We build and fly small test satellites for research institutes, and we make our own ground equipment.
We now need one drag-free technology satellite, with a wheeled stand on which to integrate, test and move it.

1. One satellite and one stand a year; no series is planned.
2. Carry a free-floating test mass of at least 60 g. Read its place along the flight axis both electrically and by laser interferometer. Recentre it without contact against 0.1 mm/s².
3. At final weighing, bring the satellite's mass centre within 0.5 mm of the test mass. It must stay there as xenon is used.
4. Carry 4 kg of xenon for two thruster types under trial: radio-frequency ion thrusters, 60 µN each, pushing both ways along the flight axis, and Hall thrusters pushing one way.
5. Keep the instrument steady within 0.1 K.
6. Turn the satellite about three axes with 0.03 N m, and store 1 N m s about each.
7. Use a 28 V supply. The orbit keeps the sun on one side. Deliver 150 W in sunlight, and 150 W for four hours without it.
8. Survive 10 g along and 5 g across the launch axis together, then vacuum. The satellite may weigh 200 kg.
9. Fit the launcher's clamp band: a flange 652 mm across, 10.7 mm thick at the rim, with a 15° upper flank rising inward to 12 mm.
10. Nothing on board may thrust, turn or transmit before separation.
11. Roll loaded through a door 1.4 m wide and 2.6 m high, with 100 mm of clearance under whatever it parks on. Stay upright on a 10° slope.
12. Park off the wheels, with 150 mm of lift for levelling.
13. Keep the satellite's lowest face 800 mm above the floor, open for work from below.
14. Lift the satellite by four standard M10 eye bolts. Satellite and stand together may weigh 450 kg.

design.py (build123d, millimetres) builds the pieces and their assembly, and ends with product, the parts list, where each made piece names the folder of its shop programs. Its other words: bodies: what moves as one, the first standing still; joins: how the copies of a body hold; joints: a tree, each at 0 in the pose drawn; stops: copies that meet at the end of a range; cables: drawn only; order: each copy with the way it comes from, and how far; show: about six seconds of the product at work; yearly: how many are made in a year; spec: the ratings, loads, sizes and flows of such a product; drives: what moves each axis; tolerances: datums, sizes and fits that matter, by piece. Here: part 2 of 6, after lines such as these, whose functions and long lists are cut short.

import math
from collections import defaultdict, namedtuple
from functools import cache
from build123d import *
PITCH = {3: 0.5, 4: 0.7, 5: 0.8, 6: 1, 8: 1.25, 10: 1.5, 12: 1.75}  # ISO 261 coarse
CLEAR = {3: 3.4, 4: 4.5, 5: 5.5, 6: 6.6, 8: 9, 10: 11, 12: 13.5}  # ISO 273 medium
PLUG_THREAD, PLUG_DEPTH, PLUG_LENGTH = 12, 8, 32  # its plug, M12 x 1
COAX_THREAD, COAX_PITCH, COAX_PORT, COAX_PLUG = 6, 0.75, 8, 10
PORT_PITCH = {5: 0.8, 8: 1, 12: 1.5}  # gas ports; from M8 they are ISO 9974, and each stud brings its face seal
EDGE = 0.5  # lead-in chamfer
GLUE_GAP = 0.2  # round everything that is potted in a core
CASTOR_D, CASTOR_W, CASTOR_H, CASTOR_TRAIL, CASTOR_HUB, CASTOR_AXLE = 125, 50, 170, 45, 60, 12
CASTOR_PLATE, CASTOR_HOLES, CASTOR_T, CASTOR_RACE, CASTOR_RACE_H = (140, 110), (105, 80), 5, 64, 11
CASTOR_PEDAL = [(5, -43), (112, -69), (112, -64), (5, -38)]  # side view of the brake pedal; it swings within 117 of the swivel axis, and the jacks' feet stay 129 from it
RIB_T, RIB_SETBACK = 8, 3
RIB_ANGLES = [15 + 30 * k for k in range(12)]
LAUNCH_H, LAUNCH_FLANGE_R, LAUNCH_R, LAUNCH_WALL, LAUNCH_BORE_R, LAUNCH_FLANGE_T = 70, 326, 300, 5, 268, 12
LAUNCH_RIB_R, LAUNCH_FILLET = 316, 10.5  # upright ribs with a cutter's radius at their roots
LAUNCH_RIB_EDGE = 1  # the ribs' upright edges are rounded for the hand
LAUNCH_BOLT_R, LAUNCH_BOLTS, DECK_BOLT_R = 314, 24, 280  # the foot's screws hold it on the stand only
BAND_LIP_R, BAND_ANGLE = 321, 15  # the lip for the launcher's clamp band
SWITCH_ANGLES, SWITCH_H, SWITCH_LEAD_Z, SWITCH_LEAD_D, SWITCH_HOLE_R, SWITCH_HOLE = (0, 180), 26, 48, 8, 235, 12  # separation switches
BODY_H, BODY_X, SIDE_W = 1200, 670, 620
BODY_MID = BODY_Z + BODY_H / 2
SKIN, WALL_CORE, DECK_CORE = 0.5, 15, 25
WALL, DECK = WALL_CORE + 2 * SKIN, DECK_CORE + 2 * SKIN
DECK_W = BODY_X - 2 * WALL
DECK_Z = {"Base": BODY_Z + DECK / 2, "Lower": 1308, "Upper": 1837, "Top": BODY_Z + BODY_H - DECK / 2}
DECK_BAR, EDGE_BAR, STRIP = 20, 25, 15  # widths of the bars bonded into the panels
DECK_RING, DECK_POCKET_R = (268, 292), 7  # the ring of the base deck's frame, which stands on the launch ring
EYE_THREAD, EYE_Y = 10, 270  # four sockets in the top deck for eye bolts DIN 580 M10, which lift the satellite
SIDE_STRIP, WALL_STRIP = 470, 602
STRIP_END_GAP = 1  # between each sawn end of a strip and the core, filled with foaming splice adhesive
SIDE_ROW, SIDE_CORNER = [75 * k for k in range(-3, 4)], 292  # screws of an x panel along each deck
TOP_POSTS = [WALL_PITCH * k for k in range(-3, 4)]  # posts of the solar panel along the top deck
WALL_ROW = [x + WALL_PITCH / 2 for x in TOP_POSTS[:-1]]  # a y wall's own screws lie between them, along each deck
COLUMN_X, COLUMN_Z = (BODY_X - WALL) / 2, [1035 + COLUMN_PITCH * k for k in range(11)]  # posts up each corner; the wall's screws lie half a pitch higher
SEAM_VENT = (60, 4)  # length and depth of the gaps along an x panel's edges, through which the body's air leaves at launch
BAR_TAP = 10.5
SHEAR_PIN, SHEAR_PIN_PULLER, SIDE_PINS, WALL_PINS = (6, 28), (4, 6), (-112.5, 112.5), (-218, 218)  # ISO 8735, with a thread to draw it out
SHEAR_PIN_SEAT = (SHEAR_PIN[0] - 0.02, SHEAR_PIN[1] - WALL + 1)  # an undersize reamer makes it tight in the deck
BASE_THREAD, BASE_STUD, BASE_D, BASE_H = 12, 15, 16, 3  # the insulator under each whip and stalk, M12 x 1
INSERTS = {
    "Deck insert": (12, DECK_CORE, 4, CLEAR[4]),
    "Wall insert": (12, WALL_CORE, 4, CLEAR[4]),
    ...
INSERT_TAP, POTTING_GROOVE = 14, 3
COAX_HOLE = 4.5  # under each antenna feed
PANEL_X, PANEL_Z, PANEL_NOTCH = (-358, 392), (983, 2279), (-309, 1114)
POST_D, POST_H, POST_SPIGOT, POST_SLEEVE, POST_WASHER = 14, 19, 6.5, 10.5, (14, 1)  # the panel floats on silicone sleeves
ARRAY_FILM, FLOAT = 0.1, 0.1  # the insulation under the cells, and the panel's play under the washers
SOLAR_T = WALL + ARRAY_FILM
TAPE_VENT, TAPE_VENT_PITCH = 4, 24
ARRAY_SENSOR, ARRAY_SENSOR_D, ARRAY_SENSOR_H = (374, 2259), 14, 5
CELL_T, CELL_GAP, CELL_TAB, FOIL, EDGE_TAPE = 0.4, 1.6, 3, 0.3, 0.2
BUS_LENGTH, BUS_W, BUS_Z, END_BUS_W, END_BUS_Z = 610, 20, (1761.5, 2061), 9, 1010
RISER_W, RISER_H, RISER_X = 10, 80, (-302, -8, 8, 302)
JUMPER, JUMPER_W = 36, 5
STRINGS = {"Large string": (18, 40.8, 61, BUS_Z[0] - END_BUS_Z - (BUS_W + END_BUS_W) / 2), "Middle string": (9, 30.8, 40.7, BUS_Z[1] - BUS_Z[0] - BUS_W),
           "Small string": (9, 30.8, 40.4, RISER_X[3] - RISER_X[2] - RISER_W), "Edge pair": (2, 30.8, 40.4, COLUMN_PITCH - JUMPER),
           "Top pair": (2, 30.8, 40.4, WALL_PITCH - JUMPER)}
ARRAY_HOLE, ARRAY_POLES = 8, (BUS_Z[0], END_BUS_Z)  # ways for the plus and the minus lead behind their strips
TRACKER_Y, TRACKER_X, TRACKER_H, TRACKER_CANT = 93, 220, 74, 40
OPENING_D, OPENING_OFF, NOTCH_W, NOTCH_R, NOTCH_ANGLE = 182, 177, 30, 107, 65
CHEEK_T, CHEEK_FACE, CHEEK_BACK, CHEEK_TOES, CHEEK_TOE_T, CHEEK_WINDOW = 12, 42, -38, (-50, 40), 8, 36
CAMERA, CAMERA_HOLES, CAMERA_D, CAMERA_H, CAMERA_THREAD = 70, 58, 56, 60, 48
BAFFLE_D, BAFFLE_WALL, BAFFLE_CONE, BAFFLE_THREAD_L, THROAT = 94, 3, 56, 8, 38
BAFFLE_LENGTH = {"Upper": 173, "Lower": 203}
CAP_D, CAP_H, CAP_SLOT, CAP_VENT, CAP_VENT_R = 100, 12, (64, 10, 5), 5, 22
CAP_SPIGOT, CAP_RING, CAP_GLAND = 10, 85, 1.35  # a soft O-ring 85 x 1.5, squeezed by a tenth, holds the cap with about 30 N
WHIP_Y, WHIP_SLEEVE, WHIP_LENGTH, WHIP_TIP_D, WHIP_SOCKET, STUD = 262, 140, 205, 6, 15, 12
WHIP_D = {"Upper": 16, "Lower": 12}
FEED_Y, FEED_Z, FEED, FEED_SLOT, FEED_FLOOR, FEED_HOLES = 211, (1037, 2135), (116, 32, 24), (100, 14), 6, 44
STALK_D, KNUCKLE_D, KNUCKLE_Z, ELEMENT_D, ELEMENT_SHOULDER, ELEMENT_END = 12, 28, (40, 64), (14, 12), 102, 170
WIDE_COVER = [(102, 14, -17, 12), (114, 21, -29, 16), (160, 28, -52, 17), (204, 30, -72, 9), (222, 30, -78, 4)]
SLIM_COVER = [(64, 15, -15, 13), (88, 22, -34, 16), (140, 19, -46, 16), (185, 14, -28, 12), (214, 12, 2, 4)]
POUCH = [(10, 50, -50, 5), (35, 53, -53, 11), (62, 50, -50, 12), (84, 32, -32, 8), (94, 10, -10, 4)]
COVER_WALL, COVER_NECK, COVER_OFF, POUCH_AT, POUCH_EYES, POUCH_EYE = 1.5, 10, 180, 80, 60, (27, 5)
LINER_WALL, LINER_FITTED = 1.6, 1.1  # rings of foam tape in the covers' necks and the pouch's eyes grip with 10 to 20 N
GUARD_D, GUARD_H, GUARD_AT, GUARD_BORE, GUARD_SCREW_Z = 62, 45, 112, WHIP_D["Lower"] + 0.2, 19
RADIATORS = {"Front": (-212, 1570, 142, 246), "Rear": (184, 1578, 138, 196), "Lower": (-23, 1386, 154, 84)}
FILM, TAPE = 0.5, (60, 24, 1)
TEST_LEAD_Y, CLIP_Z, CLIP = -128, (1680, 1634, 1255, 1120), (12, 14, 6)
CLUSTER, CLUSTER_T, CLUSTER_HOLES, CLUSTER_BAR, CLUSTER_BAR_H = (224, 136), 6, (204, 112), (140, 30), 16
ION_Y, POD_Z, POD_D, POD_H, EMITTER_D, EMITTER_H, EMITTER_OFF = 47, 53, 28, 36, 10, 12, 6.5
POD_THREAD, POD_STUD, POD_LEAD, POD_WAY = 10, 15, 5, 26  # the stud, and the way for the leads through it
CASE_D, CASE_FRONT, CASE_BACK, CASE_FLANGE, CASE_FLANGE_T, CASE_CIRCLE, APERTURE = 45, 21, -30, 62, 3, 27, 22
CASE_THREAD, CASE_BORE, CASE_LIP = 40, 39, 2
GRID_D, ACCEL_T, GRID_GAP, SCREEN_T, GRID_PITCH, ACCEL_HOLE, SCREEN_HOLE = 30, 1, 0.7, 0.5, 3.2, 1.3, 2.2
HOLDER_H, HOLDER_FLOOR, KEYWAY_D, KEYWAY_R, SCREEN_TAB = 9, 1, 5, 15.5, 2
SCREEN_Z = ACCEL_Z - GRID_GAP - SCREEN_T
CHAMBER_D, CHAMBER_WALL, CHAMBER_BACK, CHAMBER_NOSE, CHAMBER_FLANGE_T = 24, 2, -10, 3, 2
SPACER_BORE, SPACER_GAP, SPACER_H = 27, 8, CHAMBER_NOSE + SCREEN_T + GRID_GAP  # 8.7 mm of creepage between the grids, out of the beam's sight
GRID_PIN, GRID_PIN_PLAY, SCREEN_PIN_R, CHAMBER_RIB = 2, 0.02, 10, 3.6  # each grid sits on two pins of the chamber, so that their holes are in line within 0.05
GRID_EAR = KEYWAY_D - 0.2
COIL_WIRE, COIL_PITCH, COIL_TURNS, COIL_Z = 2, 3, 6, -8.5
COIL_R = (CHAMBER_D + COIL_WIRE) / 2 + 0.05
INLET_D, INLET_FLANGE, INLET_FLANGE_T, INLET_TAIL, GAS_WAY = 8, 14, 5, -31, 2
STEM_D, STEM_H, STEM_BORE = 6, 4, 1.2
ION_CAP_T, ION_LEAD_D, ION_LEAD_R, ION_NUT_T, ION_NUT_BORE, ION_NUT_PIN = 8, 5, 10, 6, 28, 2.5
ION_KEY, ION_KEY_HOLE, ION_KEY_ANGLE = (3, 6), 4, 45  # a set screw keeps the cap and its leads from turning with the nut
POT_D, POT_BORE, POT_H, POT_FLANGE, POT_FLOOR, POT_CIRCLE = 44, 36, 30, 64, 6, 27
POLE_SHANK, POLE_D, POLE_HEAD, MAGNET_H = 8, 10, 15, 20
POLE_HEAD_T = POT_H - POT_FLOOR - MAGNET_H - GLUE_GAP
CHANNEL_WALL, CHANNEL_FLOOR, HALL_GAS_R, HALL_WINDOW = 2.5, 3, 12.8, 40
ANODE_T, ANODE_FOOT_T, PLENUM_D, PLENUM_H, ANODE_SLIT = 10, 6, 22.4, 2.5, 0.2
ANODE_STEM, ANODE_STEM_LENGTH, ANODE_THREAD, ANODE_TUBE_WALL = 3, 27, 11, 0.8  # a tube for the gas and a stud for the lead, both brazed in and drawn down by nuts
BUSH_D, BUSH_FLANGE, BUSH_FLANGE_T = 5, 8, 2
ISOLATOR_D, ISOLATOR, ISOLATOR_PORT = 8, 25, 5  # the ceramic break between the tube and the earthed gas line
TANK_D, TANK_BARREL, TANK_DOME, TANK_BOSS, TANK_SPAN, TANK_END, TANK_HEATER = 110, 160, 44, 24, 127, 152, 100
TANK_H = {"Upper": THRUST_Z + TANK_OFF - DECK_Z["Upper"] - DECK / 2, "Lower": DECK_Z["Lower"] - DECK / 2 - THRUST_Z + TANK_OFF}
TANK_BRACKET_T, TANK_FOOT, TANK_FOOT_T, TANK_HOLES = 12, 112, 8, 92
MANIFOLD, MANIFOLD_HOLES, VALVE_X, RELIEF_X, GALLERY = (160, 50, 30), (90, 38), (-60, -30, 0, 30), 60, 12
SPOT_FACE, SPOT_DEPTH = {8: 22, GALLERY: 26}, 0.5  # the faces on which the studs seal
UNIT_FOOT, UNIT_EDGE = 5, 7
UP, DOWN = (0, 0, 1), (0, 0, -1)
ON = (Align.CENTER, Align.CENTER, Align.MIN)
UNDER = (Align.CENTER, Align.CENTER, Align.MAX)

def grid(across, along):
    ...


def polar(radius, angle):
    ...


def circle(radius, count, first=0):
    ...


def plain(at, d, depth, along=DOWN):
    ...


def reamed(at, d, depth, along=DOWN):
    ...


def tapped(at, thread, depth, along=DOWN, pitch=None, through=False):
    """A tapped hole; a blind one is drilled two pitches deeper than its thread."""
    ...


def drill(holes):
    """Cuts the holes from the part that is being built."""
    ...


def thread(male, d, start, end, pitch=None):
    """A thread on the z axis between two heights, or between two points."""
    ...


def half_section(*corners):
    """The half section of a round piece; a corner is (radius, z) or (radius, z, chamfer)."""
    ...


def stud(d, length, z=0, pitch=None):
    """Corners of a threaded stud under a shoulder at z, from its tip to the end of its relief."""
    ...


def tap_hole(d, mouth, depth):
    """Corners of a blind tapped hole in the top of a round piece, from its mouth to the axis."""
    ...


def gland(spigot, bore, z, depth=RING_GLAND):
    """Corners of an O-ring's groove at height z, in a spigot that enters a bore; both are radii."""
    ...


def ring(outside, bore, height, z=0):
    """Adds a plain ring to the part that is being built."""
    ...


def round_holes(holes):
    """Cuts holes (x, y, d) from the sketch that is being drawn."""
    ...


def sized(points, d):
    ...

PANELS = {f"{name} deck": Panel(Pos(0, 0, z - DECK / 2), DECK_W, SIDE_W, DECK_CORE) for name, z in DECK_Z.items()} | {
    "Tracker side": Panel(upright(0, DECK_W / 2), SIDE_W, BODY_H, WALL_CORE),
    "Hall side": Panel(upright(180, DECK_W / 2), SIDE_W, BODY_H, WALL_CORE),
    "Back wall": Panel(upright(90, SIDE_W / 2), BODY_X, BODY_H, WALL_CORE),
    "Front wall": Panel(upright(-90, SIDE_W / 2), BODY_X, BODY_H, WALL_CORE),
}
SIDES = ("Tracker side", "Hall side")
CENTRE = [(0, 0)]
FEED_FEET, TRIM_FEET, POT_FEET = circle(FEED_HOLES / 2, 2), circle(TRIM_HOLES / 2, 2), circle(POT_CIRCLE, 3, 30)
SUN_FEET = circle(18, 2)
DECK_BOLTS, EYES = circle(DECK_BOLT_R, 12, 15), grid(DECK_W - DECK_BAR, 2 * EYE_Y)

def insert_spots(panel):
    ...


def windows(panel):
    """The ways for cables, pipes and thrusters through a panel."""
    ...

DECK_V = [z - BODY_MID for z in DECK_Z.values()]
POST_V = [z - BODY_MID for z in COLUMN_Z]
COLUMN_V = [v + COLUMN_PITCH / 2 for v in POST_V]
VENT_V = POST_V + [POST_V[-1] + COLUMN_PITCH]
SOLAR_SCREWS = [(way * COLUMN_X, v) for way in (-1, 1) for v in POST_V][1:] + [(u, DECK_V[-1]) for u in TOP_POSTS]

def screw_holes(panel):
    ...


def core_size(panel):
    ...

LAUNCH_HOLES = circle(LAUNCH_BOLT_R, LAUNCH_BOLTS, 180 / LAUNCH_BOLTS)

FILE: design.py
def make_castor_fork():
    top, axle = -CASTOR_T - CASTOR_RACE_H, CASTOR_D / 2 - CASTOR_H
    with BuildPart() as fork:
        with BuildSketch(Plane.YZ):
            with Locations((0, top - CASTOR_H)):
                RectangleRounded(CASTOR_HUB + 2 * CASTOR_T, 2 * CASTOR_H, 2.5 * CASTOR_T)
                RectangleRounded(CASTOR_HUB, 2 * (CASTOR_H - CASTOR_T), 1.5 * CASTOR_T, mode=Mode.SUBTRACT)
        extrude(amount=CASTOR_D, both=True)
        with BuildSketch(Plane.XZ):
            Polygon((CASTOR_RACE / 2, top), (-CASTOR_RACE / 2, top), (-CASTOR_TRAIL - 13, axle), (-CASTOR_TRAIL - 8, axle - 12), (-CASTOR_TRAIL + 10, axle - 10), (CASTOR_RACE / 2, top - CASTOR_RACE_H), align=None)
        extrude(amount=CASTOR_D, both=True, mode=Mode.INTERSECT)
        with Locations((0, 0, top)):
            Cone(CASTOR_RACE / 2, 29, CASTOR_RACE_H / 2, align=ON)
            Cylinder(6.1, 3 * CASTOR_RACE_H, mode=Mode.SUBTRACT)
        with Locations(Location((-CASTOR_TRAIL, 0, axle), (90, 0, 0))):
            Cylinder(CASTOR_AXLE / 2, CASTOR_HUB + 2 * CASTOR_T + 16)
        for side in (-1, 1):
            with BuildSketch(Plane((-CASTOR_TRAIL, side * (CASTOR_HUB / 2 + CASTOR_T), axle), (1, 0, 0), (0, side, 0))):
                RegularPolygon(9, 6, major_radius=False)
            extrude(amount=6.5)
        with BuildSketch(Plane.XZ):
            Polygon(*CASTOR_PEDAL, align=None)  # the brake's shoe is left out
        extrude(amount=(CASTOR_HUB + CASTOR_T) / 2, both=True)
    return fork.part


CASTOR_CENTRE = 48  # radius of the wheel's body under its tyre


def make_castor_wheel():
    hub, rim = CASTOR_HUB / 2 - 0.2, CASTOR_W / 2 - 2
    side = [(CASTOR_AXLE / 2 + 0.1, hub), (11, hub), (11, 7), (CASTOR_CENTRE - 7, 7), (CASTOR_CENTRE - 6, rim), (CASTOR_CENTRE, rim)]
    with BuildPart() as wheel:
        revolve(half_section(*side, *[(r, -z) for r, z in reversed(side)]), Axis.Z)
    return wheel.part


def make_castor_tyre():
    with BuildPart() as tyre:
        ring(CASTOR_D, 2 * CASTOR_CENTRE, CASTOR_W, -CASTOR_W / 2)
        fillet(tyre.edges().filter_by(GeomType.CIRCLE).group_by(SortBy.RADIUS)[-1], 6)
    return tyre.part


# ================================================================ launch ring and sandwich panels
def launch_ring_holes():
    """Those in the foot, drilled from below; those in the top; and the ways through the wall."""
    foot = [plain((x, y, 0), CLEAR[8], LAUNCH_FLANGE_T, UP) for x, y in LAUNCH_HOLES]
    foot += [tapped((*polar(LAUNCH_BOLT_R, a), 0), 8, LAUNCH_FLANGE_T, UP, through=True) for a in SWITCH_ANGLES]
    top = [tapped((x, y, LAUNCH_H), 6, LAUNCH_FLANGE_T, through=True) for x, y in DECK_BOLTS]
    wall = [plain((*polar(LAUNCH_R, a), SWITCH_LEAD_Z), SWITCH_LEAD_D, LAUNCH_WALL + 1, (*polar(-1, a), 0)) for a in SWITCH_ANGLES]
    return foot, top, wall


def make_launch_ring():
    with BuildPart() as launch:
        with BuildSketch() as wall:
            Circle(LAUNCH_R)
            with PolarLocations(LAUNCH_R, len(RIB_ANGLES), RIB_ANGLES[0]):
                Rectangle(2 * (LAUNCH_RIB_R - LAUNCH_R), RIB_T)
            fillet([v for v in wall.vertices() if math.hypot(v.X, v.Y) < LAUNCH_R + 1 and abs(v.Y) > 1], LAUNCH_FILLET)
            fillet([v for v in wall.vertices() if math.hypot(v.X, v.Y) > LAUNCH_RIB_R], LAUNCH_RIB_EDGE)
        extrude(amount=LAUNCH_H)
        rim = LAUNCH_FLANGE_T - (LAUNCH_FLANGE_R - BAND_LIP_R) * math.tan(math.radians(BAND_ANGLE))
        revolve(half_section((0, 0), (LAUNCH_FLANGE_R, 0), (LAUNCH_FLANGE_R, rim), (BAND_LIP_R, LAUNCH_FLANGE_T), (0, LAUNCH_FLANGE_T)), Axis.Z)
        Cylinder(LAUNCH_R - LAUNCH_WALL, LAUNCH_H - LAUNCH_FLANGE_T, align=ON, mode=Mode.SUBTRACT)
        Hole(LAUNCH_BORE_R)
        for holes in launch_ring_holes():
            drill(holes)
    return launch.part


def tracker_openings():
    """Cuts the two openings, each with its notch, from the sketch that is being drawn."""
    for deck, way in (("Upper", 1), ("Lower", -1)):
        with Locations((TRACKER_Y, DECK_Z[deck] + way * (DECK / 2 + OPENING_OFF) - BODY_MID)):
            Circle(OPENING_D / 2, mode=Mode.SUBTRACT)
            with Locations(Rot(0, 0, -way * NOTCH_ANGLE) * Pos(NOTCH_R / 2, 0)):
                SlotCenterToCenter(NOTCH_R, NOTCH_W, mode=Mode.SUBTRACT)


def seam_vents(spots, turn=0):
    """Cuts the gaps along an edge from the sketch that is being drawn."""
    with Locations(*spots):
        RectangleRounded(SEAM_VENT[0], 2 * SEAM_VENT[1], 2, rotation=turn, mode=Mode.SUBTRACT)


def panel_skin(panel):
    with BuildPart() as skin:
        with BuildSketch():
            Rectangle(PANELS[panel].width, PANELS[panel].height)
            round_holes(screw_holes(panel) + windows(panel) + [(u, v, INSERTS[kind][3]) for kind, u, v in insert_spots(panel)])
            if panel in SIDES:
                seam_vents([(way * SIDE_W / 2, v) for way in (-1, 1) for v in VENT_V], 90)
            if panel == "Tracker side":
                tracker_openings()
        extrude(amount=SKIN)
    return skin.part


def panel_core(panel):
    with BuildPart() as core:
        with BuildSketch():
            Circle(DECK_RING[0] - GLUE_GAP) if panel == "Base deck" else Rectangle(*core_size(panel))
            round_holes(windows(panel) + [(u, v, INSERTS[kind][0] + 2 * GLUE_GAP) for kind, u, v in insert_spots(panel)])
            if "deck" not in panel:
                with Locations(*[(0, v) for v in DECK_V[1:-1]]):
                    Rectangle((SIDE_STRIP if panel in SIDES else WALL_STRIP) + 2 * STRIP_END_GAP, STRIP + 2 * GLUE_GAP, mode=Mode.SUBTRACT)
            if panel == "Tracker side":
                tracker_openings()
        extrude(amount=PANELS[panel].core)
    return core.part


def make_base_deck_skin():
    return panel_skin("Base deck")


def make_lower_deck_skin():
    return panel_skin("Lower deck")


def make_upper_deck_skin():
    return panel_skin("Upper deck")


def make_top_deck_skin():
    return panel_skin("Top deck")


def make_tracker_side_skin():
    return panel_skin("Tracker side")


def make_hall_side_skin():
    return panel_skin("Hall side")


def make_back_wall_skin():
    return panel_skin("Back wall")


def make_front_wall_skin():
    return panel_skin("Front wall")


Bar = namedtuple("Bar", "length width height holes")


def edge_taps(spots, width, height):
    return [tapped((x, width / 2, height / 2), 4, BAR_TAP, (0, -1, 0)) for x in spots]


def screw_ways(spots, y=0):
    return [plain((x, y, WALL_CORE), CLEAR[4], WALL_CORE) for x in spots]


# The bare body is screwed together once, and each pin's hole is drilled and reamed through wall and deck at once, with a stepped reamer;
# the panels are then marked, parted, cleaned and equipped
REAMED_TOGETHER = [["Side rail", "Deck frame"], ["Side strip", "Deck side bar"], ["Side rail", "Hoist bar"],
                   ["Wall rail", "Deck frame"], ["Wall strip", "Deck wall bar"], ["Wall rail", "Deck wall bar"]]


def pin_ways(spots):
    return [reamed((x, 0, WALL_CORE), SHEAR_PIN[0], WALL_CORE) for x in spots]


def pin_seats(spots):
    return [reamed((x, DECK_BAR / 2, DECK_CORE / 2), *SHEAR_PIN_SEAT, (0, -1, 0)) for x in spots]


def post_taps(spots, y=0):
    return [tapped((x, y, WALL_CORE), 4, WALL_CORE, through=True) for x in spots]


DECK_EDGE, POST_Y = (-SIDE_CORNER, *SIDE_ROW, SIDE_CORNER), COLUMN_X - (BODY_X - EDGE_BAR) / 2
# Each bar lies along x, and +y is the panel's edge
BARS = {
    "Deck side bar": Bar(SIDE_W, DECK_BAR, DECK_CORE, edge_taps(DECK_EDGE, DECK_BAR, DECK_CORE) + pin_seats(SIDE_PINS)),
    "Hoist bar": Bar(SIDE_W, DECK_BAR, DECK_CORE, edge_taps(DECK_EDGE, DECK_BAR, DECK_CORE) + pin_seats(SIDE_PINS)
                     + [tapped((way * EYE_Y, 0, DECK_CORE), EYE_THREAD, DECK_CORE, through=True) for way in (-1, 1)]),
    "Deck wall bar": Bar(DECK_W - 2 * DECK_BAR, DECK_BAR, DECK_CORE, edge_taps(WALL_ROW, DECK_BAR, DECK_CORE) + pin_seats(WALL_PINS)),
    "Side post": Bar(BODY_H, EDGE_BAR, WALL_CORE, edge_taps(COLUMN_V, EDGE_BAR, WALL_CORE) + screw_ways(DECK_V, SIDE_CORNER - (SIDE_W - EDGE_BAR) / 2)),
    "Side rail": Bar(SIDE_W - 2 * EDGE_BAR, EDGE_BAR, WALL_CORE, screw_ways(SIDE_ROW) + pin_ways(SIDE_PINS)
                     + [tapped((way * WHIP_Y, 0, WALL_CORE), BASE_THREAD, WALL_CORE, pitch=1, through=True) for way in (-1, 1)]),
    "Side strip": Bar(SIDE_STRIP, STRIP, WALL_CORE, screw_ways(SIDE_ROW) + pin_ways(SIDE_PINS)),
    "Wall post": Bar(BODY_H, EDGE_BAR, WALL_CORE, screw_ways(COLUMN_V, POST_Y) + post_taps(POST_V, POST_Y)),
    "Wall rail": Bar(BODY_X - 2 * EDGE_BAR, EDGE_BAR, WALL_CORE, screw_ways(WALL_ROW) + pin_ways(WALL_PINS) + post_taps(TOP_POSTS)),
    "Wall strip": Bar(WALL_STRIP, STRIP, WALL_CORE, screw_ways(WALL_ROW) + pin_ways(WALL_PINS)),
}


def panel_bar(name):
    with BuildPart() as bar:
        Box(*BARS[name][:3], align=ON)
        drill(BARS[name].holes)
    return bar.part


def make_deck_side_bar():
    return panel_bar("Deck side bar")


def make_hoist_bar():
    return panel_bar("Hoist bar")


def deck_corner(less=0):
    """The room between the base deck's ring and its edge bars, in one quarter."""
    with BuildSketch() as corner:
        Rectangle(DECK_W / 2 - DECK_BAR, SIDE_W / 2 - DECK_BAR, align=(Align.MIN, Align.MIN))
        Circle(DECK_RING[1], mode=Mode.SUBTRACT)
        with Locations((DECK_W / 2, 0)):
            Rectangle(DECK_W, 8 * DECK_POCKET_R, mode=Mode.SUBTRACT)
        offset(amount=-DECK_POCKET_R)
        offset(amount=DECK_POCKET_R - less)
    return corner.sketch


def deck_frame_holes():
    """Those for the launch ring, and those in the edges."""
    middle = DECK_CORE / 2
    sides = [tapped((way * DECK_W / 2, y, middle), 4, BAR_TAP, (-way, 0, 0)) for way in (-1, 1) for y in DECK_EDGE]
    walls = [tapped((x, way * SIDE_W / 2, middle), 4, BAR_TAP, (0, -way, 0)) for way in (-1, 1) for x in WALL_ROW]
    pins = [reamed((way * DECK_W / 2, y, middle), *SHEAR_PIN_SEAT, (-way, 0, 0)) for way in (-1, 1) for y in SIDE_PINS]
    pins += [reamed((x, way * SIDE_W / 2, middle), *SHEAR_PIN_SEAT, (0, -way, 0)) for way in (-1, 1) for x in WALL_PINS]
    return [plain((x, y, DECK_CORE), CLEAR[6], DECK_CORE) for x, y in DECK_BOLTS], sides + walls + pins


def make_deck_frame():
    """Leads the walls' loads into the launch ring through solid metal"""
    corner = deck_corner()
    with BuildPart() as frame:
        with BuildSketch():
            Rectangle(DECK_W, SIDE_W)
            Circle(DECK_RING[0], mode=Mode.SUBTRACT)
            with Locations(Rot(0, 0, 0), Rot(0, 0, 180), Rot(180, 0, 0), Rot(0, 180, 0)):
                add(corner, mode=Mode.SUBTRACT)
        extrude(amount=DECK_CORE)
        for holes in deck_frame_holes():
            drill(holes)
    return frame.part


def make_corner_core():
    corner = deck_corner(GLUE_GAP)
    with BuildPart() as core:
        extrude(corner, DECK_CORE / 2, both=True)
    return core.part


def make_deck_wall_bar():
    return panel_bar("Deck wall bar")


def make_side_post():
    length, width, height, holes = BARS["Side post"]
    with BuildPart() as post:
        with BuildSketch():
            Rectangle(length, width)
            seam_vents([(v, width / 2) for v in VENT_V])
        extrude(amount=height)
        drill(holes)
    return post.part


def make_side_rail():
    return panel_bar("Side rail")


def make_side_strip():
    return panel_bar("Side strip")


def make_wall_post():
    return panel_bar("Wall post")


def make_wall_rail():
    return panel_bar("Wall rail")


def make_wall_strip():
    return panel_bar("Wall strip")


def potted(outside, length, bore):
    """A spool with a groove that keys it into the potting; its mouth is at z = 0."""
    r, middle = outside / 2, -length / 2
    with BuildPart() as spool:
        revolve(half_section((r, -length, 0.3), (r, middle - POTTING_GROOVE / 2), (r - 1, middle - POTTING_GROOVE / 2), (r - 1, middle + POTTING_GROOVE / 2),
                             (r, middle + POTTING_GROOVE / 2), (r, 0, 0.3), *(bore if isinstance(bore, list) else [(bore / 2, 0), (bore / 2, -length)])), Axis.Z)
    return spool.part


def make_deck_insert():
    return potted(*INSERTS["Deck insert"][:2], tap_hole(4, 0, INSERT_TAP) + [(0, -DECK_CORE)])


def make_wall_insert():
    return potted(*INSERTS["Wall insert"][:3])


def make_antenna_insert():
    return potted(*INSERTS["Antenna insert"][:3])


def make_socket_insert():
    return potted(*INSERTS["Socket insert"][:3])


def make_top_insert():
    return potted(*INSERTS["Top insert"][:3])


def make_deck_spool():
    return potted(*INSERTS["Deck spool"][:2], CLEAR[6])


# ================================================================ solar panel
ARRAY_WAYS = [(0, z - BODY_MID) for z in ARRAY_POLES]
SENSOR_WAY = (ARRAY_SENSOR[0], ARRAY_SENSOR[1] - BODY_MID)


def solar_outline(beyond=0):
    left, right, low, high = PANEL_X[0] - beyond, PANEL_X[1] + beyond, PANEL_Z[0] - BODY_MID - beyond, PANEL_Z[1] - BODY_MID + beyond
    notch_x, notch_v = PANEL_NOTCH[0] - beyond, PANEL_NOTCH[1] - BODY_MID - beyond
    return (notch_x, low), (right, low), (right, high), (left, high), (left, notch_v), (notch_x, notch_v)


def solar_layer(thickness):
    with BuildPart() as layer:
        with BuildSketch():
            Polygon(*solar_outline(), align=None)
            round_holes(sized(SOLAR_SCREWS, POST_SLEEVE + GLUE_GAP) + sized(ARRAY_WAYS, ARRAY_HOLE) + [(*SENSOR_WAY, COAX_HOLE)])
        extrude(amount=thickness)
    return layer.part


def make_edge_tape():
    """Covers the skins' cut edges; its holes let the core's air out."""
    corners = [Vector(*corner, WALL / 2) for corner in solar_outline()]
    with BuildPart() as tape:
        with BuildSketch():
            Polygon(*solar_outline(EDGE_TAPE), align=None)
            Polygon(*solar_outline(), align=None, mode=Mode.SUBTRACT)
        extrude(amount=WALL)
        for start, end in zip(corners, corners[1:] + corners[:1]):
            way = end - start
            with Locations(Plane((start + end) / 2, x_dir=way, z_dir=way.cross(Vector(UP)))), GridLocations(TAPE_VENT_PITCH, 0, int(way.length / TAPE_VENT_PITCH), 1):
                Cylinder(TAPE_VENT / 2, 4 * EDGE_TAPE, mode=Mode.SUBTRACT)
    return tape.part


def make_solar_face_skin():
    return solar_layer(SKIN)


def make_solar_back_skin():
    return solar_layer(SKIN)


def make_panel_post():
    bore, top = CLEAR[4] / 2, SOLAR_T + FLOAT
    with BuildPart() as post:
        revolve(half_section((bore, -POST_H), (POST_D / 2, -POST_H, EDGE), (POST_D / 2, 0), (POST_SPIGOT / 2, 0), (POST_SPIGOT / 2, top, 0.3), (bore, top)), Axis.Z)
    return post.part


def make_panel_washer():
    with BuildPart() as washer:
        ring(POST_WASHER[0], CLEAR[4], POST_WASHER[1])
    return washer.part


def make_array_sensor():
    r = ARRAY_SENSOR_D / 2
    with BuildPart() as sensor:
        revolve(half_section((0, 0), (r, 0), (r, ARRAY_SENSOR_H, 1), (r / 2, ARRAY_SENSOR_H), (r / 2, ARRAY_SENSOR_H - 1), (0, ARRAY_SENSOR_H - 1)), Axis.Z)
    return sensor.part


def make_string(name):
    """Cells in a row, joined by their interconnects."""
    cells, along, across, length = STRINGS[name]
    with BuildPart() as string:
        with BuildSketch():
            with GridLocations(along, 0, cells, 1):
                Rectangle(along - CELL_GAP, across - CELL_GAP)
            Rectangle(length, CELL_TAB)
        extrude(amount=CELL_T)
    return string.part


def bus(length, width, slots):
    """A strip of silvered foil, slotted so that it follows the substrate through heat and cold."""
    with BuildPart() as strip:
        with BuildSketch():
            Rectangle(length, width)
            with GridLocations(length / slots, 0, slots, 1):
                SlotOverall(length / slots / 2, width / 4, mode=Mode.SUBTRACT)
        extrude(amount=FOIL)
    return strip.part


def make_bus_strip():
    return bus(BUS_LENGTH, BUS_W, 20)


def make_end_strip():
    return bus(BUS_LENGTH, END_BUS_W, 20)


def make_riser_strip():
    return bus(RISER_H, RISER_W, 4)


def make_jumper():
    """Takes a string's current round a screw."""
    with BuildPart() as jumper:
        with BuildSketch():
            RectangleRounded(JUMPER, JUMPER, 2)
            RectangleRounded(JUMPER - 2 * JUMPER_W, JUMPER - 2 * JUMPER_W, 2, mode=Mode.SUBTRACT)
        extrude(amount=FOIL)
    return jumper.part


# ================================================================ star trackers, antennas and covers
def on_cheek(distance):
    """A point of a cheek's slanted face, so far down it from the tracker's axis."""
    return distance * math.sin(math.radians(TRACKER_CANT)), TRACKER_H - distance * math.cos(math.radians(TRACKER_CANT))


def tracker_cheek_holes():
    toes = [plain((x, CHEEK_TOE_T, CHEEK_T / 2), CLEAR[4], CHEEK_TOE_T, (0, -1, 0)) for x in CHEEK_TOES]
    return toes + [tapped((*on_cheek(way * CAMERA_HOLES / 2), CHEEK_T / 2), 4, 11.5, (*polar(-1, TRACKER_CANT), 0)) for way in (-1, 1)]


def make_tracker_cheek():
    low, high = on_cheek(CHEEK_FACE), on_cheek(-CHEEK_FACE)
    back, front = CHEEK_TOES[0] - 10, CHEEK_TOES[1] + 10
    with BuildPart() as cheek:
        with BuildSketch():
            Polygon((back, 0), (front, 0), (front, CHEEK_TOE_T), (low[0], CHEEK_TOE_T), low, high, (CHEEK_BACK, high[1]), (CHEEK_BACK, CHEEK_TOE_T), (back, CHEEK_TOE_T), align=None)
            round_holes([(-10, CHEEK_WINDOW - 4, CHEEK_WINDOW - 4)])
        extrude(amount=CHEEK_T)
        drill(tracker_cheek_holes())
    return cheek.part


CAMERA_SOCKET = Plane((0, CAMERA_D / 2 + 10, CAMERA_H / 2), z_dir=(0, 1, 0)).location


def socket_boss(place, length):
    """Adds a connector to the bought unit that is being built; place is its mouth."""
    with Locations(place):
        Cylinder(9, length, align=UNDER)
        Cylinder(PLUG_THREAD / 2, PLUG_DEPTH + 1, align=UNDER, mode=Mode.SUBTRACT)


def socket_thread(place):
    return [thread(False, PLUG_THREAD, tuple(place.position), tuple((place * Pos(0, 0, -PLUG_DEPTH - 1)).position), 1)]


def make_star_camera():
    with BuildPart() as camera:
        with BuildSketch():
            RectangleRounded(CAMERA, CAMERA, 5)
            round_holes(sized(grid(CAMERA_HOLES, CAMERA_HOLES), CLEAR[4]))
        extrude(amount=6)
        revolve(half_section((0, 6), (CAMERA_D / 2, 6), (CAMERA_D / 2, CAMERA_H), (CAMERA_THREAD / 2, CAMERA_H), (CAMERA_THREAD / 2, CAMERA_H - 10),
                             (14, CAMERA_H - 10), (8, CAMERA_H - 8), (0, CAMERA_H - 7)), Axis.Z)
        socket_boss(CAMERA_SOCKET, 14)
    return camera.part


def baffle(length):
    """A sunshade whose bore narrows in steps that catch stray light."""
    r, throat = BAFFLE_D / 2, THROAT / 2
    steps = [(r - BAFFLE_WALL, length - 55), (r - 6, length - 100), (r - 9, BAFFLE_CONE - 6), (r - 20, BAFFLE_CONE / 2)]
    bore = [(r - BAFFLE_WALL, length, 1)] + [corner for (wide, z), (narrow, _) in zip(steps, steps[1:] + [(throat, 0)]) for corner in ((wide, z), (narrow, z))]
    with BuildPart() as shade:
        revolve(half_section((throat, -BAFFLE_THREAD_L), *stud(CAMERA_THREAD, BAFFLE_THREAD_L, pitch=1), (CAMERA_D / 2, 0), (r, BAFFLE_CONE), (r, length, EDGE), *bore), Axis.Z)
    return shade.part


def make_upper_baffle():
    return baffle(BAFFLE_LENGTH["Upper"])


def make_lower_baffle():
    return baffle(BAFFLE_LENGTH["Lower"])


def tracker_cap_holes():
    # They let the air past as the cap goes on; their filter discs are left out
    return [plain((x, y, CAP_H), CAP_VENT, CAP_H + CAP_SPIGOT) for x, y in circle(CAP_VENT_R, 2, 90)]


def make_tracker_cap():
    bore, (length, width, depth) = BAFFLE_D / 2 - BAFFLE_WALL, CAP_SLOT
    spigot = bore - 0.15
    with BuildPart() as cap:
        revolve(half_section((0, -CAP_SPIGOT), (spigot, -CAP_SPIGOT, 1), *gland(spigot, bore, -CAP_SPIGOT / 2, CAP_GLAND), (spigot, 0), (CAP_D / 2, 0, EDGE), (CAP_D / 2, CAP_H, 1.5), (0, CAP_H)), Axis.Z)
        with BuildSketch(Plane.XY.offset(CAP_H)):
            SlotOverall(length, width)
        extrude(amount=-depth, mode=Mode.SUBTRACT)
        drill(tracker_cap_holes())
    return cap.part


def make_antenna_base():
    """An insulator with a threaded core for the antenna's stud."""
    with BuildPart() as base:
        revolve(half_section((0, -BASE_STUD), (BASE_THREAD / 2, -BASE_STUD, EDGE), (BASE_THREAD / 2, 0), (BASE_D / 2, 0), (BASE_D / 2, BASE_H, EDGE),
                             (3, BASE_H), (3, BASE_H - STUD - 2), (0, BASE_H - STUD - 2)), Axis.Z)
    return base.part


def whip_sleeve(d):
    floor = WHIP_SLEEVE - WHIP_SOCKET
    with BuildPart() as sleeve:
        revolve(half_section((0, BASE_H - STUD), *stud(6, STUD, BASE_H), (d / 2, BASE_H, 0.3), (d / 2, WHIP_SLEEVE, (d - WHIP_TIP_D) / 2 - 1), (WHIP_TIP_D / 2 + 0.05, WHIP_SLEEVE), (WHIP_TIP_D / 2 + 0.05, floor), (0, floor)), Axis.Z)
    return sleeve.part


def make_upper_whip():
    return whip_sleeve(WHIP_D["Upper"])


def make_lower_whip():
    return whip_sleeve(WHIP_D["Lower"])


WHIP_TIP = WHIP_LENGTH - WHIP_SLEEVE + WHIP_SOCKET

def make_whip_tip():
    with BuildPart() as tip:
        Cylinder(WHIP_TIP_D / 2, WHIP_TIP, align=ON)
    return tip.part


FEED_OUTLET = Plane((FEED[0] / 2, 0, 2 * FEED_FLOOR), z_dir=(1, 0, 0)).location


def antenna_feed_holes():
    """Those in its floor, and the one for its outlet."""
    floor = [plain((x, y, FEED_FLOOR), CLEAR[4], FEED_FLOOR) for x, y in FEED_FEET] + [plain((0, 0, FEED_FLOOR), COAX_HOLE, FEED_FLOOR)]
    return floor, [tapped(tuple(FEED_OUTLET.position), COAX_THREAD, (FEED[0] - FEED_SLOT[0]) / 2 + 1, (-1, 0, 0), COAX_PITCH, through=True)]


def make_antenna_feed():
    """An open case across the corner under each whip; the coaxial lead ends on the matching network in it, and that feeds the whip through the outlet."""
    with BuildPart() as feed:
        with BuildSketch():
            RectangleRounded(*FEED[:2], 2)
        extrude(amount=FEED[2])
        with BuildSketch(Plane.XY.offset(FEED_FLOOR)):
            RectangleRounded(*FEED_SLOT, 5.5)
        extrude(amount=FEED[2], mode=Mode.SUBTRACT)
        for holes in antenna_feed_holes():
            drill(holes)
    return feed.part


def make_antenna_stalk():
    low, high = KNUCKLE_Z
    with BuildPart() as stalk:
        revolve(half_section((0, BASE_H - STUD), *stud(6, STUD, BASE_H), (STALK_D / 2, BASE_H), (STALK_D / 2, low), (KNUCKLE_D / 2, low, 5), (KNUCKLE_D / 2, high, 5), *tap_hole(6, high, STUD + 2)), Axis.Z)
    return stalk.part


def make_antenna_element():
    (thick, thin), shoulder, end = ELEMENT_D, ELEMENT_SHOULDER - KNUCKLE_Z[1], ELEMENT_END - KNUCKLE_Z[1]
    with BuildPart() as element:
        revolve(half_section((0, -STUD), *stud(6, STUD), (thick / 2, 0, EDGE), (thick / 2, shoulder, 0.3), (thin / 2, shoulder), (thin / 2, end, 2), (0, end)), Axis.Z)
    return element.part


def bag(rows, wall=0):
    """A flat bag along z through oval sections; with a wall, the room inside it."""
    with BuildPart() as body:
        for z, top, bottom, half in rows:
            with BuildSketch(Plane.XY.offset(z)), Locations((0, (top + bottom) / 2)):
                Ellipse(half - wall, (top - bottom) / 2 - 2 * wall)
        loft()
        if wall:
            split(bisect_by=Plane.XY.offset(rows[0][0] + COVER_NECK))
            split(bisect_by=Plane.XY.offset(rows[-1][0] - wall), keep=Keep.BOTTOM)
    return body.part


def antenna_cover(rows, bore):
    outside, room = bag(rows), bag(rows, COVER_WALL)
    with BuildPart() as cover:
        add(outside)
        add(room, mode=Mode.SUBTRACT)
        drill([plain((0, 0, rows[0][0]), bore + 2 * LINER_FITTED, COVER_NECK + 1, UP)])
    return cover.part


def make_wide_cover():
    return antenna_cover(WIDE_COVER, ELEMENT_D[1])


def make_slim_cover():
    return antenna_cover(SLIM_COVER, ELEMENT_D[0])


def make_warning_pouch():
    """Hangs on a whip by two eyes; the whip runs along y."""
    outside, room, eye = bag(POUCH), bag(POUCH, COVER_WALL), WHIP_D["Upper"] / 2 + LINER_FITTED
    with BuildPart() as pouch:
        add(outside)
        add(room, mode=Mode.SUBTRACT)
        with Locations(*[Location((0, way * POUCH_EYES / 2, 0), (90, 0, 0)) for way in (-1, 1)]):
            Cylinder(POUCH_EYE[0] / 2, POUCH_EYE[1])
            Cylinder(eye, POUCH_EYE[1], mode=Mode.SUBTRACT)
        drill([plain((0, 0, POUCH[0][0]), 5, COVER_NECK + 1, UP)])
    return pouch.part


def liner(rod, length):
    """A foam ring as it is before the rod squeezes it."""
    outside = rod + 2 * LINER_FITTED
    with BuildPart() as foam:
        ring(outside, outside - 2 * LINER_WALL, length)
    return foam.part


def make_wide_liner():
    return liner(ELEMENT_D[1], COVER_NECK)


def make_slim_liner():
    return liner(ELEMENT_D[0], COVER_NECK)


def make_pouch_liner():
    return liner(WHIP_D["Upper"], POUCH_EYE[1])


def whip_guard_holes():
    return [tapped((0, GUARD_D / 2, GUARD_SCREW_Z), 5, (GUARD_D - GUARD_BORE) / 2 + 1, (0, -1, 0), through=True)]


def make_whip_guard():
    """Pushed on until its shoulder meets the end of the whip's sleeve, and held by a set screw."""
    bore, tip, shoulder = GUARD_BORE / 2, CLEAR[WHIP_TIP_D] / 2, WHIP_SLEEVE - GUARD_AT
    with BuildPart() as guard:
        revolve(half_section((bore, 0, EDGE), (GUARD_D / 2, 0, 14), (GUARD_D / 2, GUARD_H, 14), (tip, GUARD_H), (tip, shoulder), (bore, shoulder)), Axis.Z)
        drill(whip_guard_holes())
    return guard.part


def radiator(name):
    with BuildPart() as sheet:
        Box(*RADIATORS[name][2:], FILM, align=ON)
    return sheet.part


def make_front_radiator():
    return radiator("Front")


def make_rear_radiator():
    return radiator("Rear")


def make_lower_radiator():
    return radiator("Lower")


def make_block(*size):
    """A bought part that is a plain block."""
    with BuildPart() as block:
        Box(*size, align=ON)
    return block.part


def make_cable_clip():
    with BuildPart() as clip:
        Box(*CLIP, align=ON)
        with Locations(Location((0, 0, 2.5), (90, 0, 0))):
            Cylinder(1.7, CLIP[1], mode=Mode.SUBTRACT)
    return clip.part


def make_sun_sensor():
    with BuildPart() as sensor:
        with BuildSketch():
            RectangleRounded(46, 30, 3)
            round_holes(sized(SUN_FEET, CLEAR[4]))
        extrude(amount=UNIT_FOOT)
        Box(26, 30, 24, align=ON)
        with Locations((0, 0, 24)):
            Box(14, 2, 2, mode=Mode.SUBTRACT)
            Box(2, 14, 2, mode=Mode.SUBTRACT)
    return sensor.part


# ================================================================ propulsion
ION_SCREWS = circle(CASE_CIRCLE, 3)
ION_PLACES = [Pos(-ION_Y, 0, CLUSTER_T) * Rot(0, 0, 180), Pos(ION_Y, 0, CLUSTER_T)]


def cluster_plate_holes():
    cases = [tapped(tuple((place * Pos(x, y)).position), 3, CLUSTER_T, through=True) for place in ION_PLACES for x, y in ION_SCREWS]
    pods = [tapped((0, way * POD_Z, CLUSTER_BAR_H), POD_THREAD, CLUSTER_BAR_H, through=True) for way in (-1, 1)]
    return cases + pods + [plain((x, y, CLUSTER_T), CLEAR[4], CLUSTER_T) for x, y in grid(*CLUSTER_HOLES)]


def make_cluster_plate():
    with BuildPart() as plate:
        with BuildSketch():
            RectangleRounded(*CLUSTER, 6)
            round_holes(sized(circle(ION_Y, 2), CASE_D + 0.2))
        extrude(amount=CLUSTER_T)
        with BuildSketch(), GridLocations(0, 2 * POD_Z, 1, 2):
            RectangleRounded(*CLUSTER_BAR, 3)
        extrude(amount=CLUSTER_BAR_H)
        drill(cluster_plate_holes())
    return plate.part


ION_CAP_Z = CHAMBER_BACK - INLET_FLANGE_T - ION_CAP_T  # where the nut bears on the cap
CASE_THREAD_END = ION_CAP_Z + 1.5
ION_KEY_PLACE = Rot(0, 0, ION_KEY_ANGLE) * Plane((CASE_D / 2, 0, ION_CAP_Z + ION_CAP_T / 2), z_dir=(1, 0, 0)).location


def ion_case_holes():
    key = tapped(tuple(ION_KEY_PLACE.position), ION_KEY[0], (CASE_D - CASE_BORE) / 2 + 0.5, (*polar(-1, ION_KEY_ANGLE), 0), through=True)
    return [key] + [plain((x, y, CASE_FLANGE_T), CLEAR[3], CASE_FLANGE_T) for x, y in ION_SCREWS]


def make_ion_case():
    r, lip = CASE_D / 2, CASE_FRONT - CASE_LIP
    with BuildPart() as case:
        revolve(half_section((CASE_THREAD / 2, CASE_BACK), (r, CASE_BACK, EDGE), (r, 0), (CASE_FLANGE / 2, 0), (CASE_FLANGE / 2, CASE_FLANGE_T, EDGE), (r, CASE_FLANGE_T), (r, CASE_FRONT, 1.5),
                             (APERTURE / 2, CASE_FRONT, 1), (APERTURE / 2, lip), (CASE_BORE / 2, lip), (CASE_BORE / 2, CASE_THREAD_END), (CASE_THREAD / 2, CASE_THREAD_END)), Axis.Z)
        drill(ion_case_holes())
    return case.part


def grid_holder_holes():
    """Blind keyways: two take the ears with the pins, two a grid's tab and its lead; the floor keeps them from the case."""
    return [plain((x, y, -HOLDER_H), KEYWAY_D, HOLDER_H - HOLDER_FLOOR, UP) for x, y in circle(KEYWAY_R, 4)]


def make_grid_holder():
    r, seat = CASE_BORE / 2 - 0.05, GRID_D / 2 + 0.1
    with BuildPart() as holder:
        revolve(half_section((seat, -HOLDER_H, 0.3), (r, -HOLDER_H, 0.3), (r, 0, 0.6), (APERTURE / 2, 0), (APERTURE / 2, -HOLDER_FLOOR), (seat, -HOLDER_FLOOR)), Axis.Z)
        drill(grid_holder_holes())
    return holder.part


GRID_HOLES = CENTRE + circle(GRID_PITCH, 6) + circle(2 * GRID_PITCH, 12)
SCREEN_PINS, ACCEL_PINS = circle(SCREEN_PIN_R, 2), circle(KEYWAY_R, 2)


def grid_holes(d, pins, thickness):
    """Those for the beamlets and those for the pins; one jig serves both grids."""
    return [plain((x, y, thickness), d, thickness) for x, y in GRID_HOLES] + [reamed((x, y, thickness), GRID_PIN, thickness) for x, y in pins]


def screen_grid_holes():
    return grid_holes(SCREEN_HOLE, SCREEN_PINS, SCREEN_T)


def accelerator_grid_holes():
    return grid_holes(ACCEL_HOLE, ACCEL_PINS, ACCEL_T)


def make_screen_grid():
    """Pinned and bonded on the chamber's nose; its tab reaches out through the spacer's gap and touches nothing."""
    with BuildPart() as disc:
        with BuildSketch():
            Circle(CHAMBER_D / 2)
            Rectangle(SCREEN_TAB, KEYWAY_R + 1.5, align=(Align.CENTER, Align.MAX))
        extrude(amount=SCREEN_T)
        drill(screen_grid_holes())
    return disc.part


def make_accelerator_grid():
    """Its ears go over the chamber's long pins; its tab takes the lead, and it is cut back over the screen's."""
    with BuildPart() as disc:
        with BuildSketch():
            Circle(GRID_D / 2)
            with Locations((0, KEYWAY_R), *ACCEL_PINS):
                Circle(GRID_EAR / 2)
            round_holes([(0, -KEYWAY_R, SPACER_GAP)])
        extrude(amount=ACCEL_T)
        drill(accelerator_grid_holes())
    return disc.part


def make_grid_spacer():
    with BuildPart() as spacer:
        with BuildSketch():
            Circle(GRID_D / 2)
            Circle(SPACER_BORE / 2, mode=Mode.SUBTRACT)
            Rectangle(SPACER_GAP, GRID_D, align=(Align.CENTER, Align.MAX), mode=Mode.SUBTRACT)
            round_holes(sized(ACCEL_PINS, GRID_PIN + 0.2))
        extrude(amount=SPACER_H)
    return spacer.part


def make_ring(*size):
    """A bought part that is a plain ring."""
    with BuildPart() as part:
        ring(*size)
    return part.part


def grid_pins(spots, z):
    """A round pin and a diamond pin, which takes up the error in their distance."""
    r = (GRID_PIN - GRID_PIN_PLAY) / 2
    with BuildSketch(Plane.XY.offset(z)) as pins:
        with Locations(spots[1]):
            Circle(r)
            Polygon((0.8 * r, 0), (0, 1.25 * r), (-0.8 * r, 0), (0, -1.25 * r), align=None, mode=Mode.INTERSECT)
        with Locations(spots[0]):
            Circle(r)
    return pins.sketch


def make_discharge_chamber():
    """It carries both grids on its pins. Its stem keeps the plasma, which is at the screen's voltage, from the earthed gas line."""
    r, floor, seat = CHAMBER_D / 2, CHAMBER_BACK + CHAMBER_WALL, SCREEN_Z - CHAMBER_NOSE
    with BuildPart() as chamber:
        revolve(half_section((STEM_BORE / 2, CHAMBER_BACK - STEM_H), (STEM_D / 2, CHAMBER_BACK - STEM_H, 0.3), (STEM_D / 2, CHAMBER_BACK),
                             (r, CHAMBER_BACK, 1), (r, seat - CHAMBER_FLANGE_T), (GRID_D / 2, seat - CHAMBER_FLANGE_T), (GRID_D / 2, seat), (r, seat), (r, SCREEN_Z),
                             (r - CHAMBER_WALL, SCREEN_Z), (r - CHAMBER_WALL, floor, 2), (STEM_BORE / 2, floor)), Axis.Z)
        with Locations(*at(SCREEN_PINS, floor)):
            Cylinder(CHAMBER_RIB / 2, SCREEN_Z - floor, align=ON)
        with Locations(*at(ACCEL_PINS, seat)):
            Cylinder(GRID_EAR / 2, CHAMBER_FLANGE_T, align=UNDER)
        extrude(grid_pins(SCREEN_PINS, SCREEN_Z), SCREEN_T - 0.1, dir=UP)
        extrude(grid_pins(ACCEL_PINS, seat), SPACER_H + ACCEL_T - 0.1, dir=UP)
    return chamber.part


def make_rf_coil():
    with BuildPart() as coil:
        with BuildLine():
            path = Helix(COIL_PITCH, COIL_PITCH * COIL_TURNS, COIL_R)
        with BuildSketch(Plane(path @ 0, z_dir=path % 0)):
            Circle(COIL_WIRE / 2)
        sweep(is_frenet=True)
    return coil.part


def make_gas_inlet():
    """Its tail, with the M5 port, points up."""
    socket, tail, port = STEM_D / 2 + 0.05, INLET_D / 2 - 0.05, CHAMBER_BACK - INLET_TAIL
    with BuildPart() as inlet:
        revolve(half_section((GAS_WAY / 2, STEM_H + GLUE_GAP), (socket, STEM_H + GLUE_GAP), (socket, 0), (INLET_FLANGE / 2, 0), (INLET_FLANGE / 2, INLET_FLANGE_T, 0.3), (tail, INLET_FLANGE_T), (tail, port, 0.3),
                             *tap_hole(5, port, 8)[:-1], (GAS_WAY / 2, port - 8 - 3 * PITCH[5] - 0.66)), Axis.Z)
    return inlet.part


def ion_cap_holes():
    """Four pass the leads, and one takes the set screw's tip."""
    key = plain((*polar(CASE_BORE / 2, ION_KEY_ANGLE), ION_CAP_T / 2), ION_KEY_HOLE, 4, (*polar(-1, ION_KEY_ANGLE), 0))
    return [key] + [plain((x, y, 0), ION_LEAD_D, ION_CAP_T, UP) for x, y in circle(ION_LEAD_R, 4)]


def make_ion_cap():
    """Slides in along its leads, and does not turn."""
    r = CASE_BORE / 2 - 0.1
    with BuildPart() as cap:
        revolve(half_section((INLET_D / 2, 0), (r, 0, EDGE), (r, ION_CAP_T, EDGE), (INLET_D / 2, ION_CAP_T, 0.3)), Axis.Z)
        drill(ion_cap_holes())
    return cap.part


def ion_nut_holes():
    """They take a pin spanner."""
    return [plain((x, y, -ION_NUT_T), ION_NUT_PIN, ION_NUT_T, UP) for x, y in circle((ION_NUT_BORE + CASE_BORE) / 4, 2)]


def make_ion_nut():
    """Clamps cap, chamber, spacer and accelerator against the case's lip; the leads pass through its bore."""
    r = CASE_THREAD / 2
    with BuildPart() as nut:
        revolve(half_section((ION_NUT_BORE / 2, -ION_NUT_T), (r, -ION_NUT_T, 0.7), (r, 0, 0.7), (ION_NUT_BORE / 2, 0)), Axis.Z)
        drill(ion_nut_holes())
    return nut.part


def make_fitting(port, depth, d, length):
    """A bought valve or gauge on a threaded stud, with a hexagon, a can and a stub for its pipe."""
    with BuildPart() as fitting:
        with BuildSketch():
            RegularPolygon(d / 2, 6)
        extrude(amount=6)
        revolve(half_section((0, -depth), (port / 2, -depth, 0.4), (port / 2, 6), (d / 2, 6), (d / 2, length - 8, 2), (3, length - 8), (3, length), (0, length)), Axis.Z)
    return fitting.part


def neutralizer_pod_holes():
    return [plain((x, y, POD_H), EMITTER_D + 0.1, EMITTER_H - 2) for x, y in circle(EMITTER_OFF, 2)]


def make_neutralizer_pod():
    with BuildPart() as pod:
        revolve(half_section((POD_LEAD / 2, -POD_STUD), *stud(POD_THREAD, POD_STUD), (POD_D / 2, 0, EDGE), (POD_D / 2, POD_H, 1), (0, POD_H), (0, POD_WAY + 0.3 * POD_LEAD), (POD_LEAD / 2, POD_WAY)), Axis.Z)
        drill(neutralizer_pod_holes())
        for hole in neutralizer_pod_holes():
            with Locations(Plane(hole.at, z_dir=hole.along).offset(hole.depth)):
                Cone(hole.d / 2, 0, 0.3 * hole.d, align=ON, mode=Mode.SUBTRACT)  # the drill's point
    return pod.part


def make_neutralizer():
    with BuildPart() as emitter:
        revolve(half_section((0, 0), (EMITTER_D / 2, 0), (EMITTER_D / 2, EMITTER_H, EDGE), (3, EMITTER_H), (3, EMITTER_H - 1), (0, EMITTER_H - 1)), Axis.Z)
    return emitter.part


ANODE_STEMS = circle(HALL_GAS_R, 2, 90)  # the tube, then the stud


def anode_ways(d, depth):
    return [plain((x, y, 0), d, depth, UP) for x, y in ANODE_STEMS]


def hall_pot_holes():
    feet = [plain((x, y, POT_FLOOR), CLEAR[4], POT_FLOOR) for x, y in POT_FEET]
    return feet + [tapped((0, POT_CIRCLE, POT_FLOOR), 4, POT_FLOOR, through=True), *anode_ways(BUSH_D + 0.1, POT_FLOOR)]


def make_hall_pot():
    with BuildPart() as pot:
        revolve(half_section((POLE_SHANK / 2, 0), (POT_FLANGE / 2, 0, EDGE), (POT_FLANGE / 2, POT_FLOOR, EDGE), (POT_D / 2, POT_FLOOR), (POT_D / 2, POT_H, 1),
                             (POT_BORE / 2, POT_H, EDGE), (POT_BORE / 2, POT_FLOOR), (POLE_SHANK / 2, POT_FLOOR, EDGE)), Axis.Z)
        drill(hall_pot_holes())
    return pot.part


def make_hall_pole():
    """Holds the ring magnet on the pot's floor; it is not magnetic, so that the flux crosses the channel to the pot's rim."""
    shank, neck = POLE_SHANK / 2 - 0.03, POT_H - POLE_HEAD_T
    with BuildPart() as pole:
        revolve(half_section((0, EDGE), (shank, EDGE, EDGE), (shank, POT_FLOOR), (POLE_D / 2, POT_FLOOR, 0.3), (POLE_D / 2, neck), (POLE_HEAD / 2, neck), (POLE_HEAD / 2, POT_H, EDGE), (0, POT_H)), Axis.Z)
    return pole.part


CHANNEL_R = (POLE_HEAD / 2 + 0.2, POT_BORE / 2 - 0.1)
ANODE_BORE = 2 * (CHANNEL_R[0] + CHANNEL_WALL) + 0.1


def make_hall_channel():
    (inner, outer), height = CHANNEL_R, POT_H - POT_FLOOR
    with BuildPart() as channel:
        revolve(half_section((inner, 0), (outer, 0, EDGE), (outer, height), (outer - CHANNEL_WALL, height), (outer - CHANNEL_WALL, CHANNEL_FLOOR),
                             (inner + CHANNEL_WALL, CHANNEL_FLOOR), (inner + CHANNEL_WALL, height), (inner, height)), Axis.Z)
        drill(anode_ways(ANODE_STEM + 0.2, CHANNEL_FLOOR))
    return channel.part


def hall_anode_holes():
    return anode_ways(ANODE_STEM + 0.05, ANODE_FOOT_T)


def make_hall_anode():
    """The gas spreads in its groove, and leaves all round through the slit at its rim; its foot covers the holes in the channel's floor."""
    inner, root, outer, lip = ANODE_BORE / 2, PLENUM_D / 2, CHANNEL_R[1] - CHANNEL_WALL - ANODE_SLIT, ANODE_FOOT_T + PLENUM_H
    with BuildPart() as anode:
        revolve(half_section((inner, 0), (outer, 0, 0.3), (outer, ANODE_FOOT_T), (root, ANODE_FOOT_T), (root, lip), (outer, lip), (outer, ANODE_T, 0.3), (inner, ANODE_T)), Axis.Z)
        drill(hall_anode_holes())
    return anode.part


def make_anode_tube():
    with BuildPart() as tube:
        ring(ANODE_STEM, ANODE_STEM - 2 * ANODE_TUBE_WALL, ANODE_STEM_LENGTH)
    return tube.part


def make_anode_stud():
    with BuildPart() as rod:
        Cylinder(ANODE_STEM / 2, ANODE_STEM_LENGTH, align=ON)
    return rod.part


def make_anode_bush():
    bore, top = ANODE_STEM / 2 + 0.1, POT_FLOOR - 0.2
    with BuildPart() as bush:
        revolve(half_section((bore, -BUSH_FLANGE_T), (BUSH_FLANGE / 2, -BUSH_FLANGE_T), (BUSH_FLANGE / 2, 0), (BUSH_D / 2, 0), (BUSH_D / 2, top, 0.3), (bore, top)), Axis.Z)
    return bush.part


def make_gas_isolator():
    """The tube's end seals on the floor of its port, at z = 0; the gas line is clamped in its other end."""
    way, end = ANODE_STEM / 2 - ANODE_TUBE_WALL, ISOLATOR_PORT - ISOLATOR
    with BuildPart() as isolator:
        revolve(half_section((way, end), (ISOLATOR_D / 2, end, EDGE), (ISOLATOR_D / 2, ISOLATOR_PORT, EDGE), (ANODE_STEM / 2, ISOLATOR_PORT), (ANODE_STEM / 2, 0), (way, 0)), Axis.Z)
        with Locations((0, 0, ISOLATOR_PORT / 2)), PolarLocations(ISOLATOR_D - EDGE, 2):
            Box(ISOLATOR_D, ISOLATOR_D, ISOLATOR_PORT, mode=Mode.SUBTRACT)  # spanner flats
    return isolator.part


def make_xenon_tank():
    half = TANK_BARREL / 2
    with BuildPart() as tank:
        with BuildSketch(Plane.XZ):
            Rectangle(TANK_D, TANK_BARREL)
            with Locations((0, -half), (0, half)):
                Ellipse(TANK_D / 2, TANK_DOME)
            Rectangle(TANK_BOSS + 8, 2 * TANK_SPAN)
            Rectangle(TANK_BOSS, 2 * TANK_END)
            split(bisect_by=Plane.YZ)
        revolve(axis=Axis.Z)
    return tank.part


def tank_bracket_holes():
    return [plain((way * TANK_HOLES / 2, TANK_FOOT_T, TANK_BRACKET_T / 2), CLEAR[4], TANK_FOOT_T, (0, -1, 0)) for way in (-1, 1)]


def tank_bracket(height):
    foot, root = TANK_FOOT / 2, TANK_HOLES / 2 - 10
    with BuildPart() as bracket:
        with BuildSketch():
            Polygon((-foot, 0), (foot, 0), (foot, TANK_FOOT_T), (root, TANK_FOOT_T), (TANK_BOSS, height), (-TANK_BOSS, height), (-root, TANK_FOOT_T), (-foot, TANK_FOOT_T), align=None)
            with Locations((0, height)):
                Circle(TANK_BOSS)
            round_holes([(0, height, TANK_BOSS + 0.3), (0, (height - TANK_BOSS / 2) / 2, TANK_BOSS - 2)])
        extrude(amount=TANK_BRACKET_T)
        drill(tank_bracket_holes())
    return bracket.part


def make_upper_tank_bracket():
    return tank_bracket(TANK_H["Upper"])


def make_lower_tank_bracket():
    return tank_bracket(TANK_H["Lower"])


def manifold_ports():
    """The two ends of the gallery, then the valves' ports."""
    length, _, height = MANIFOLD
    gallery = [tapped((way * length / 2, 0, height / 2), GALLERY, GALLERY + 3, (-way, 0, 0), PORT_PITCH[GALLERY])._replace(depth=length / 2 + 5) for way in (-1, 1)]
    return gallery + [tapped((x, 0, height), 8, height / 2 - 3, pitch=PORT_PITCH[8], through=True) for x in (*VALVE_X, RELIEF_X)]


def manifold_holes():
    return [plain((x, y, MANIFOLD[2]), CLEAR[4], MANIFOLD[2]) for x, y in grid(*MANIFOLD_HOLES)]


def make_manifold():
    with BuildPart() as manifold:
        Box(*MANIFOLD, align=ON)
        drill([plain(port.at, SPOT_FACE[port.thread], SPOT_DEPTH, port.along) for port in manifold_ports()])
        drill(manifold_ports() + manifold_holes())
    return manifold.part
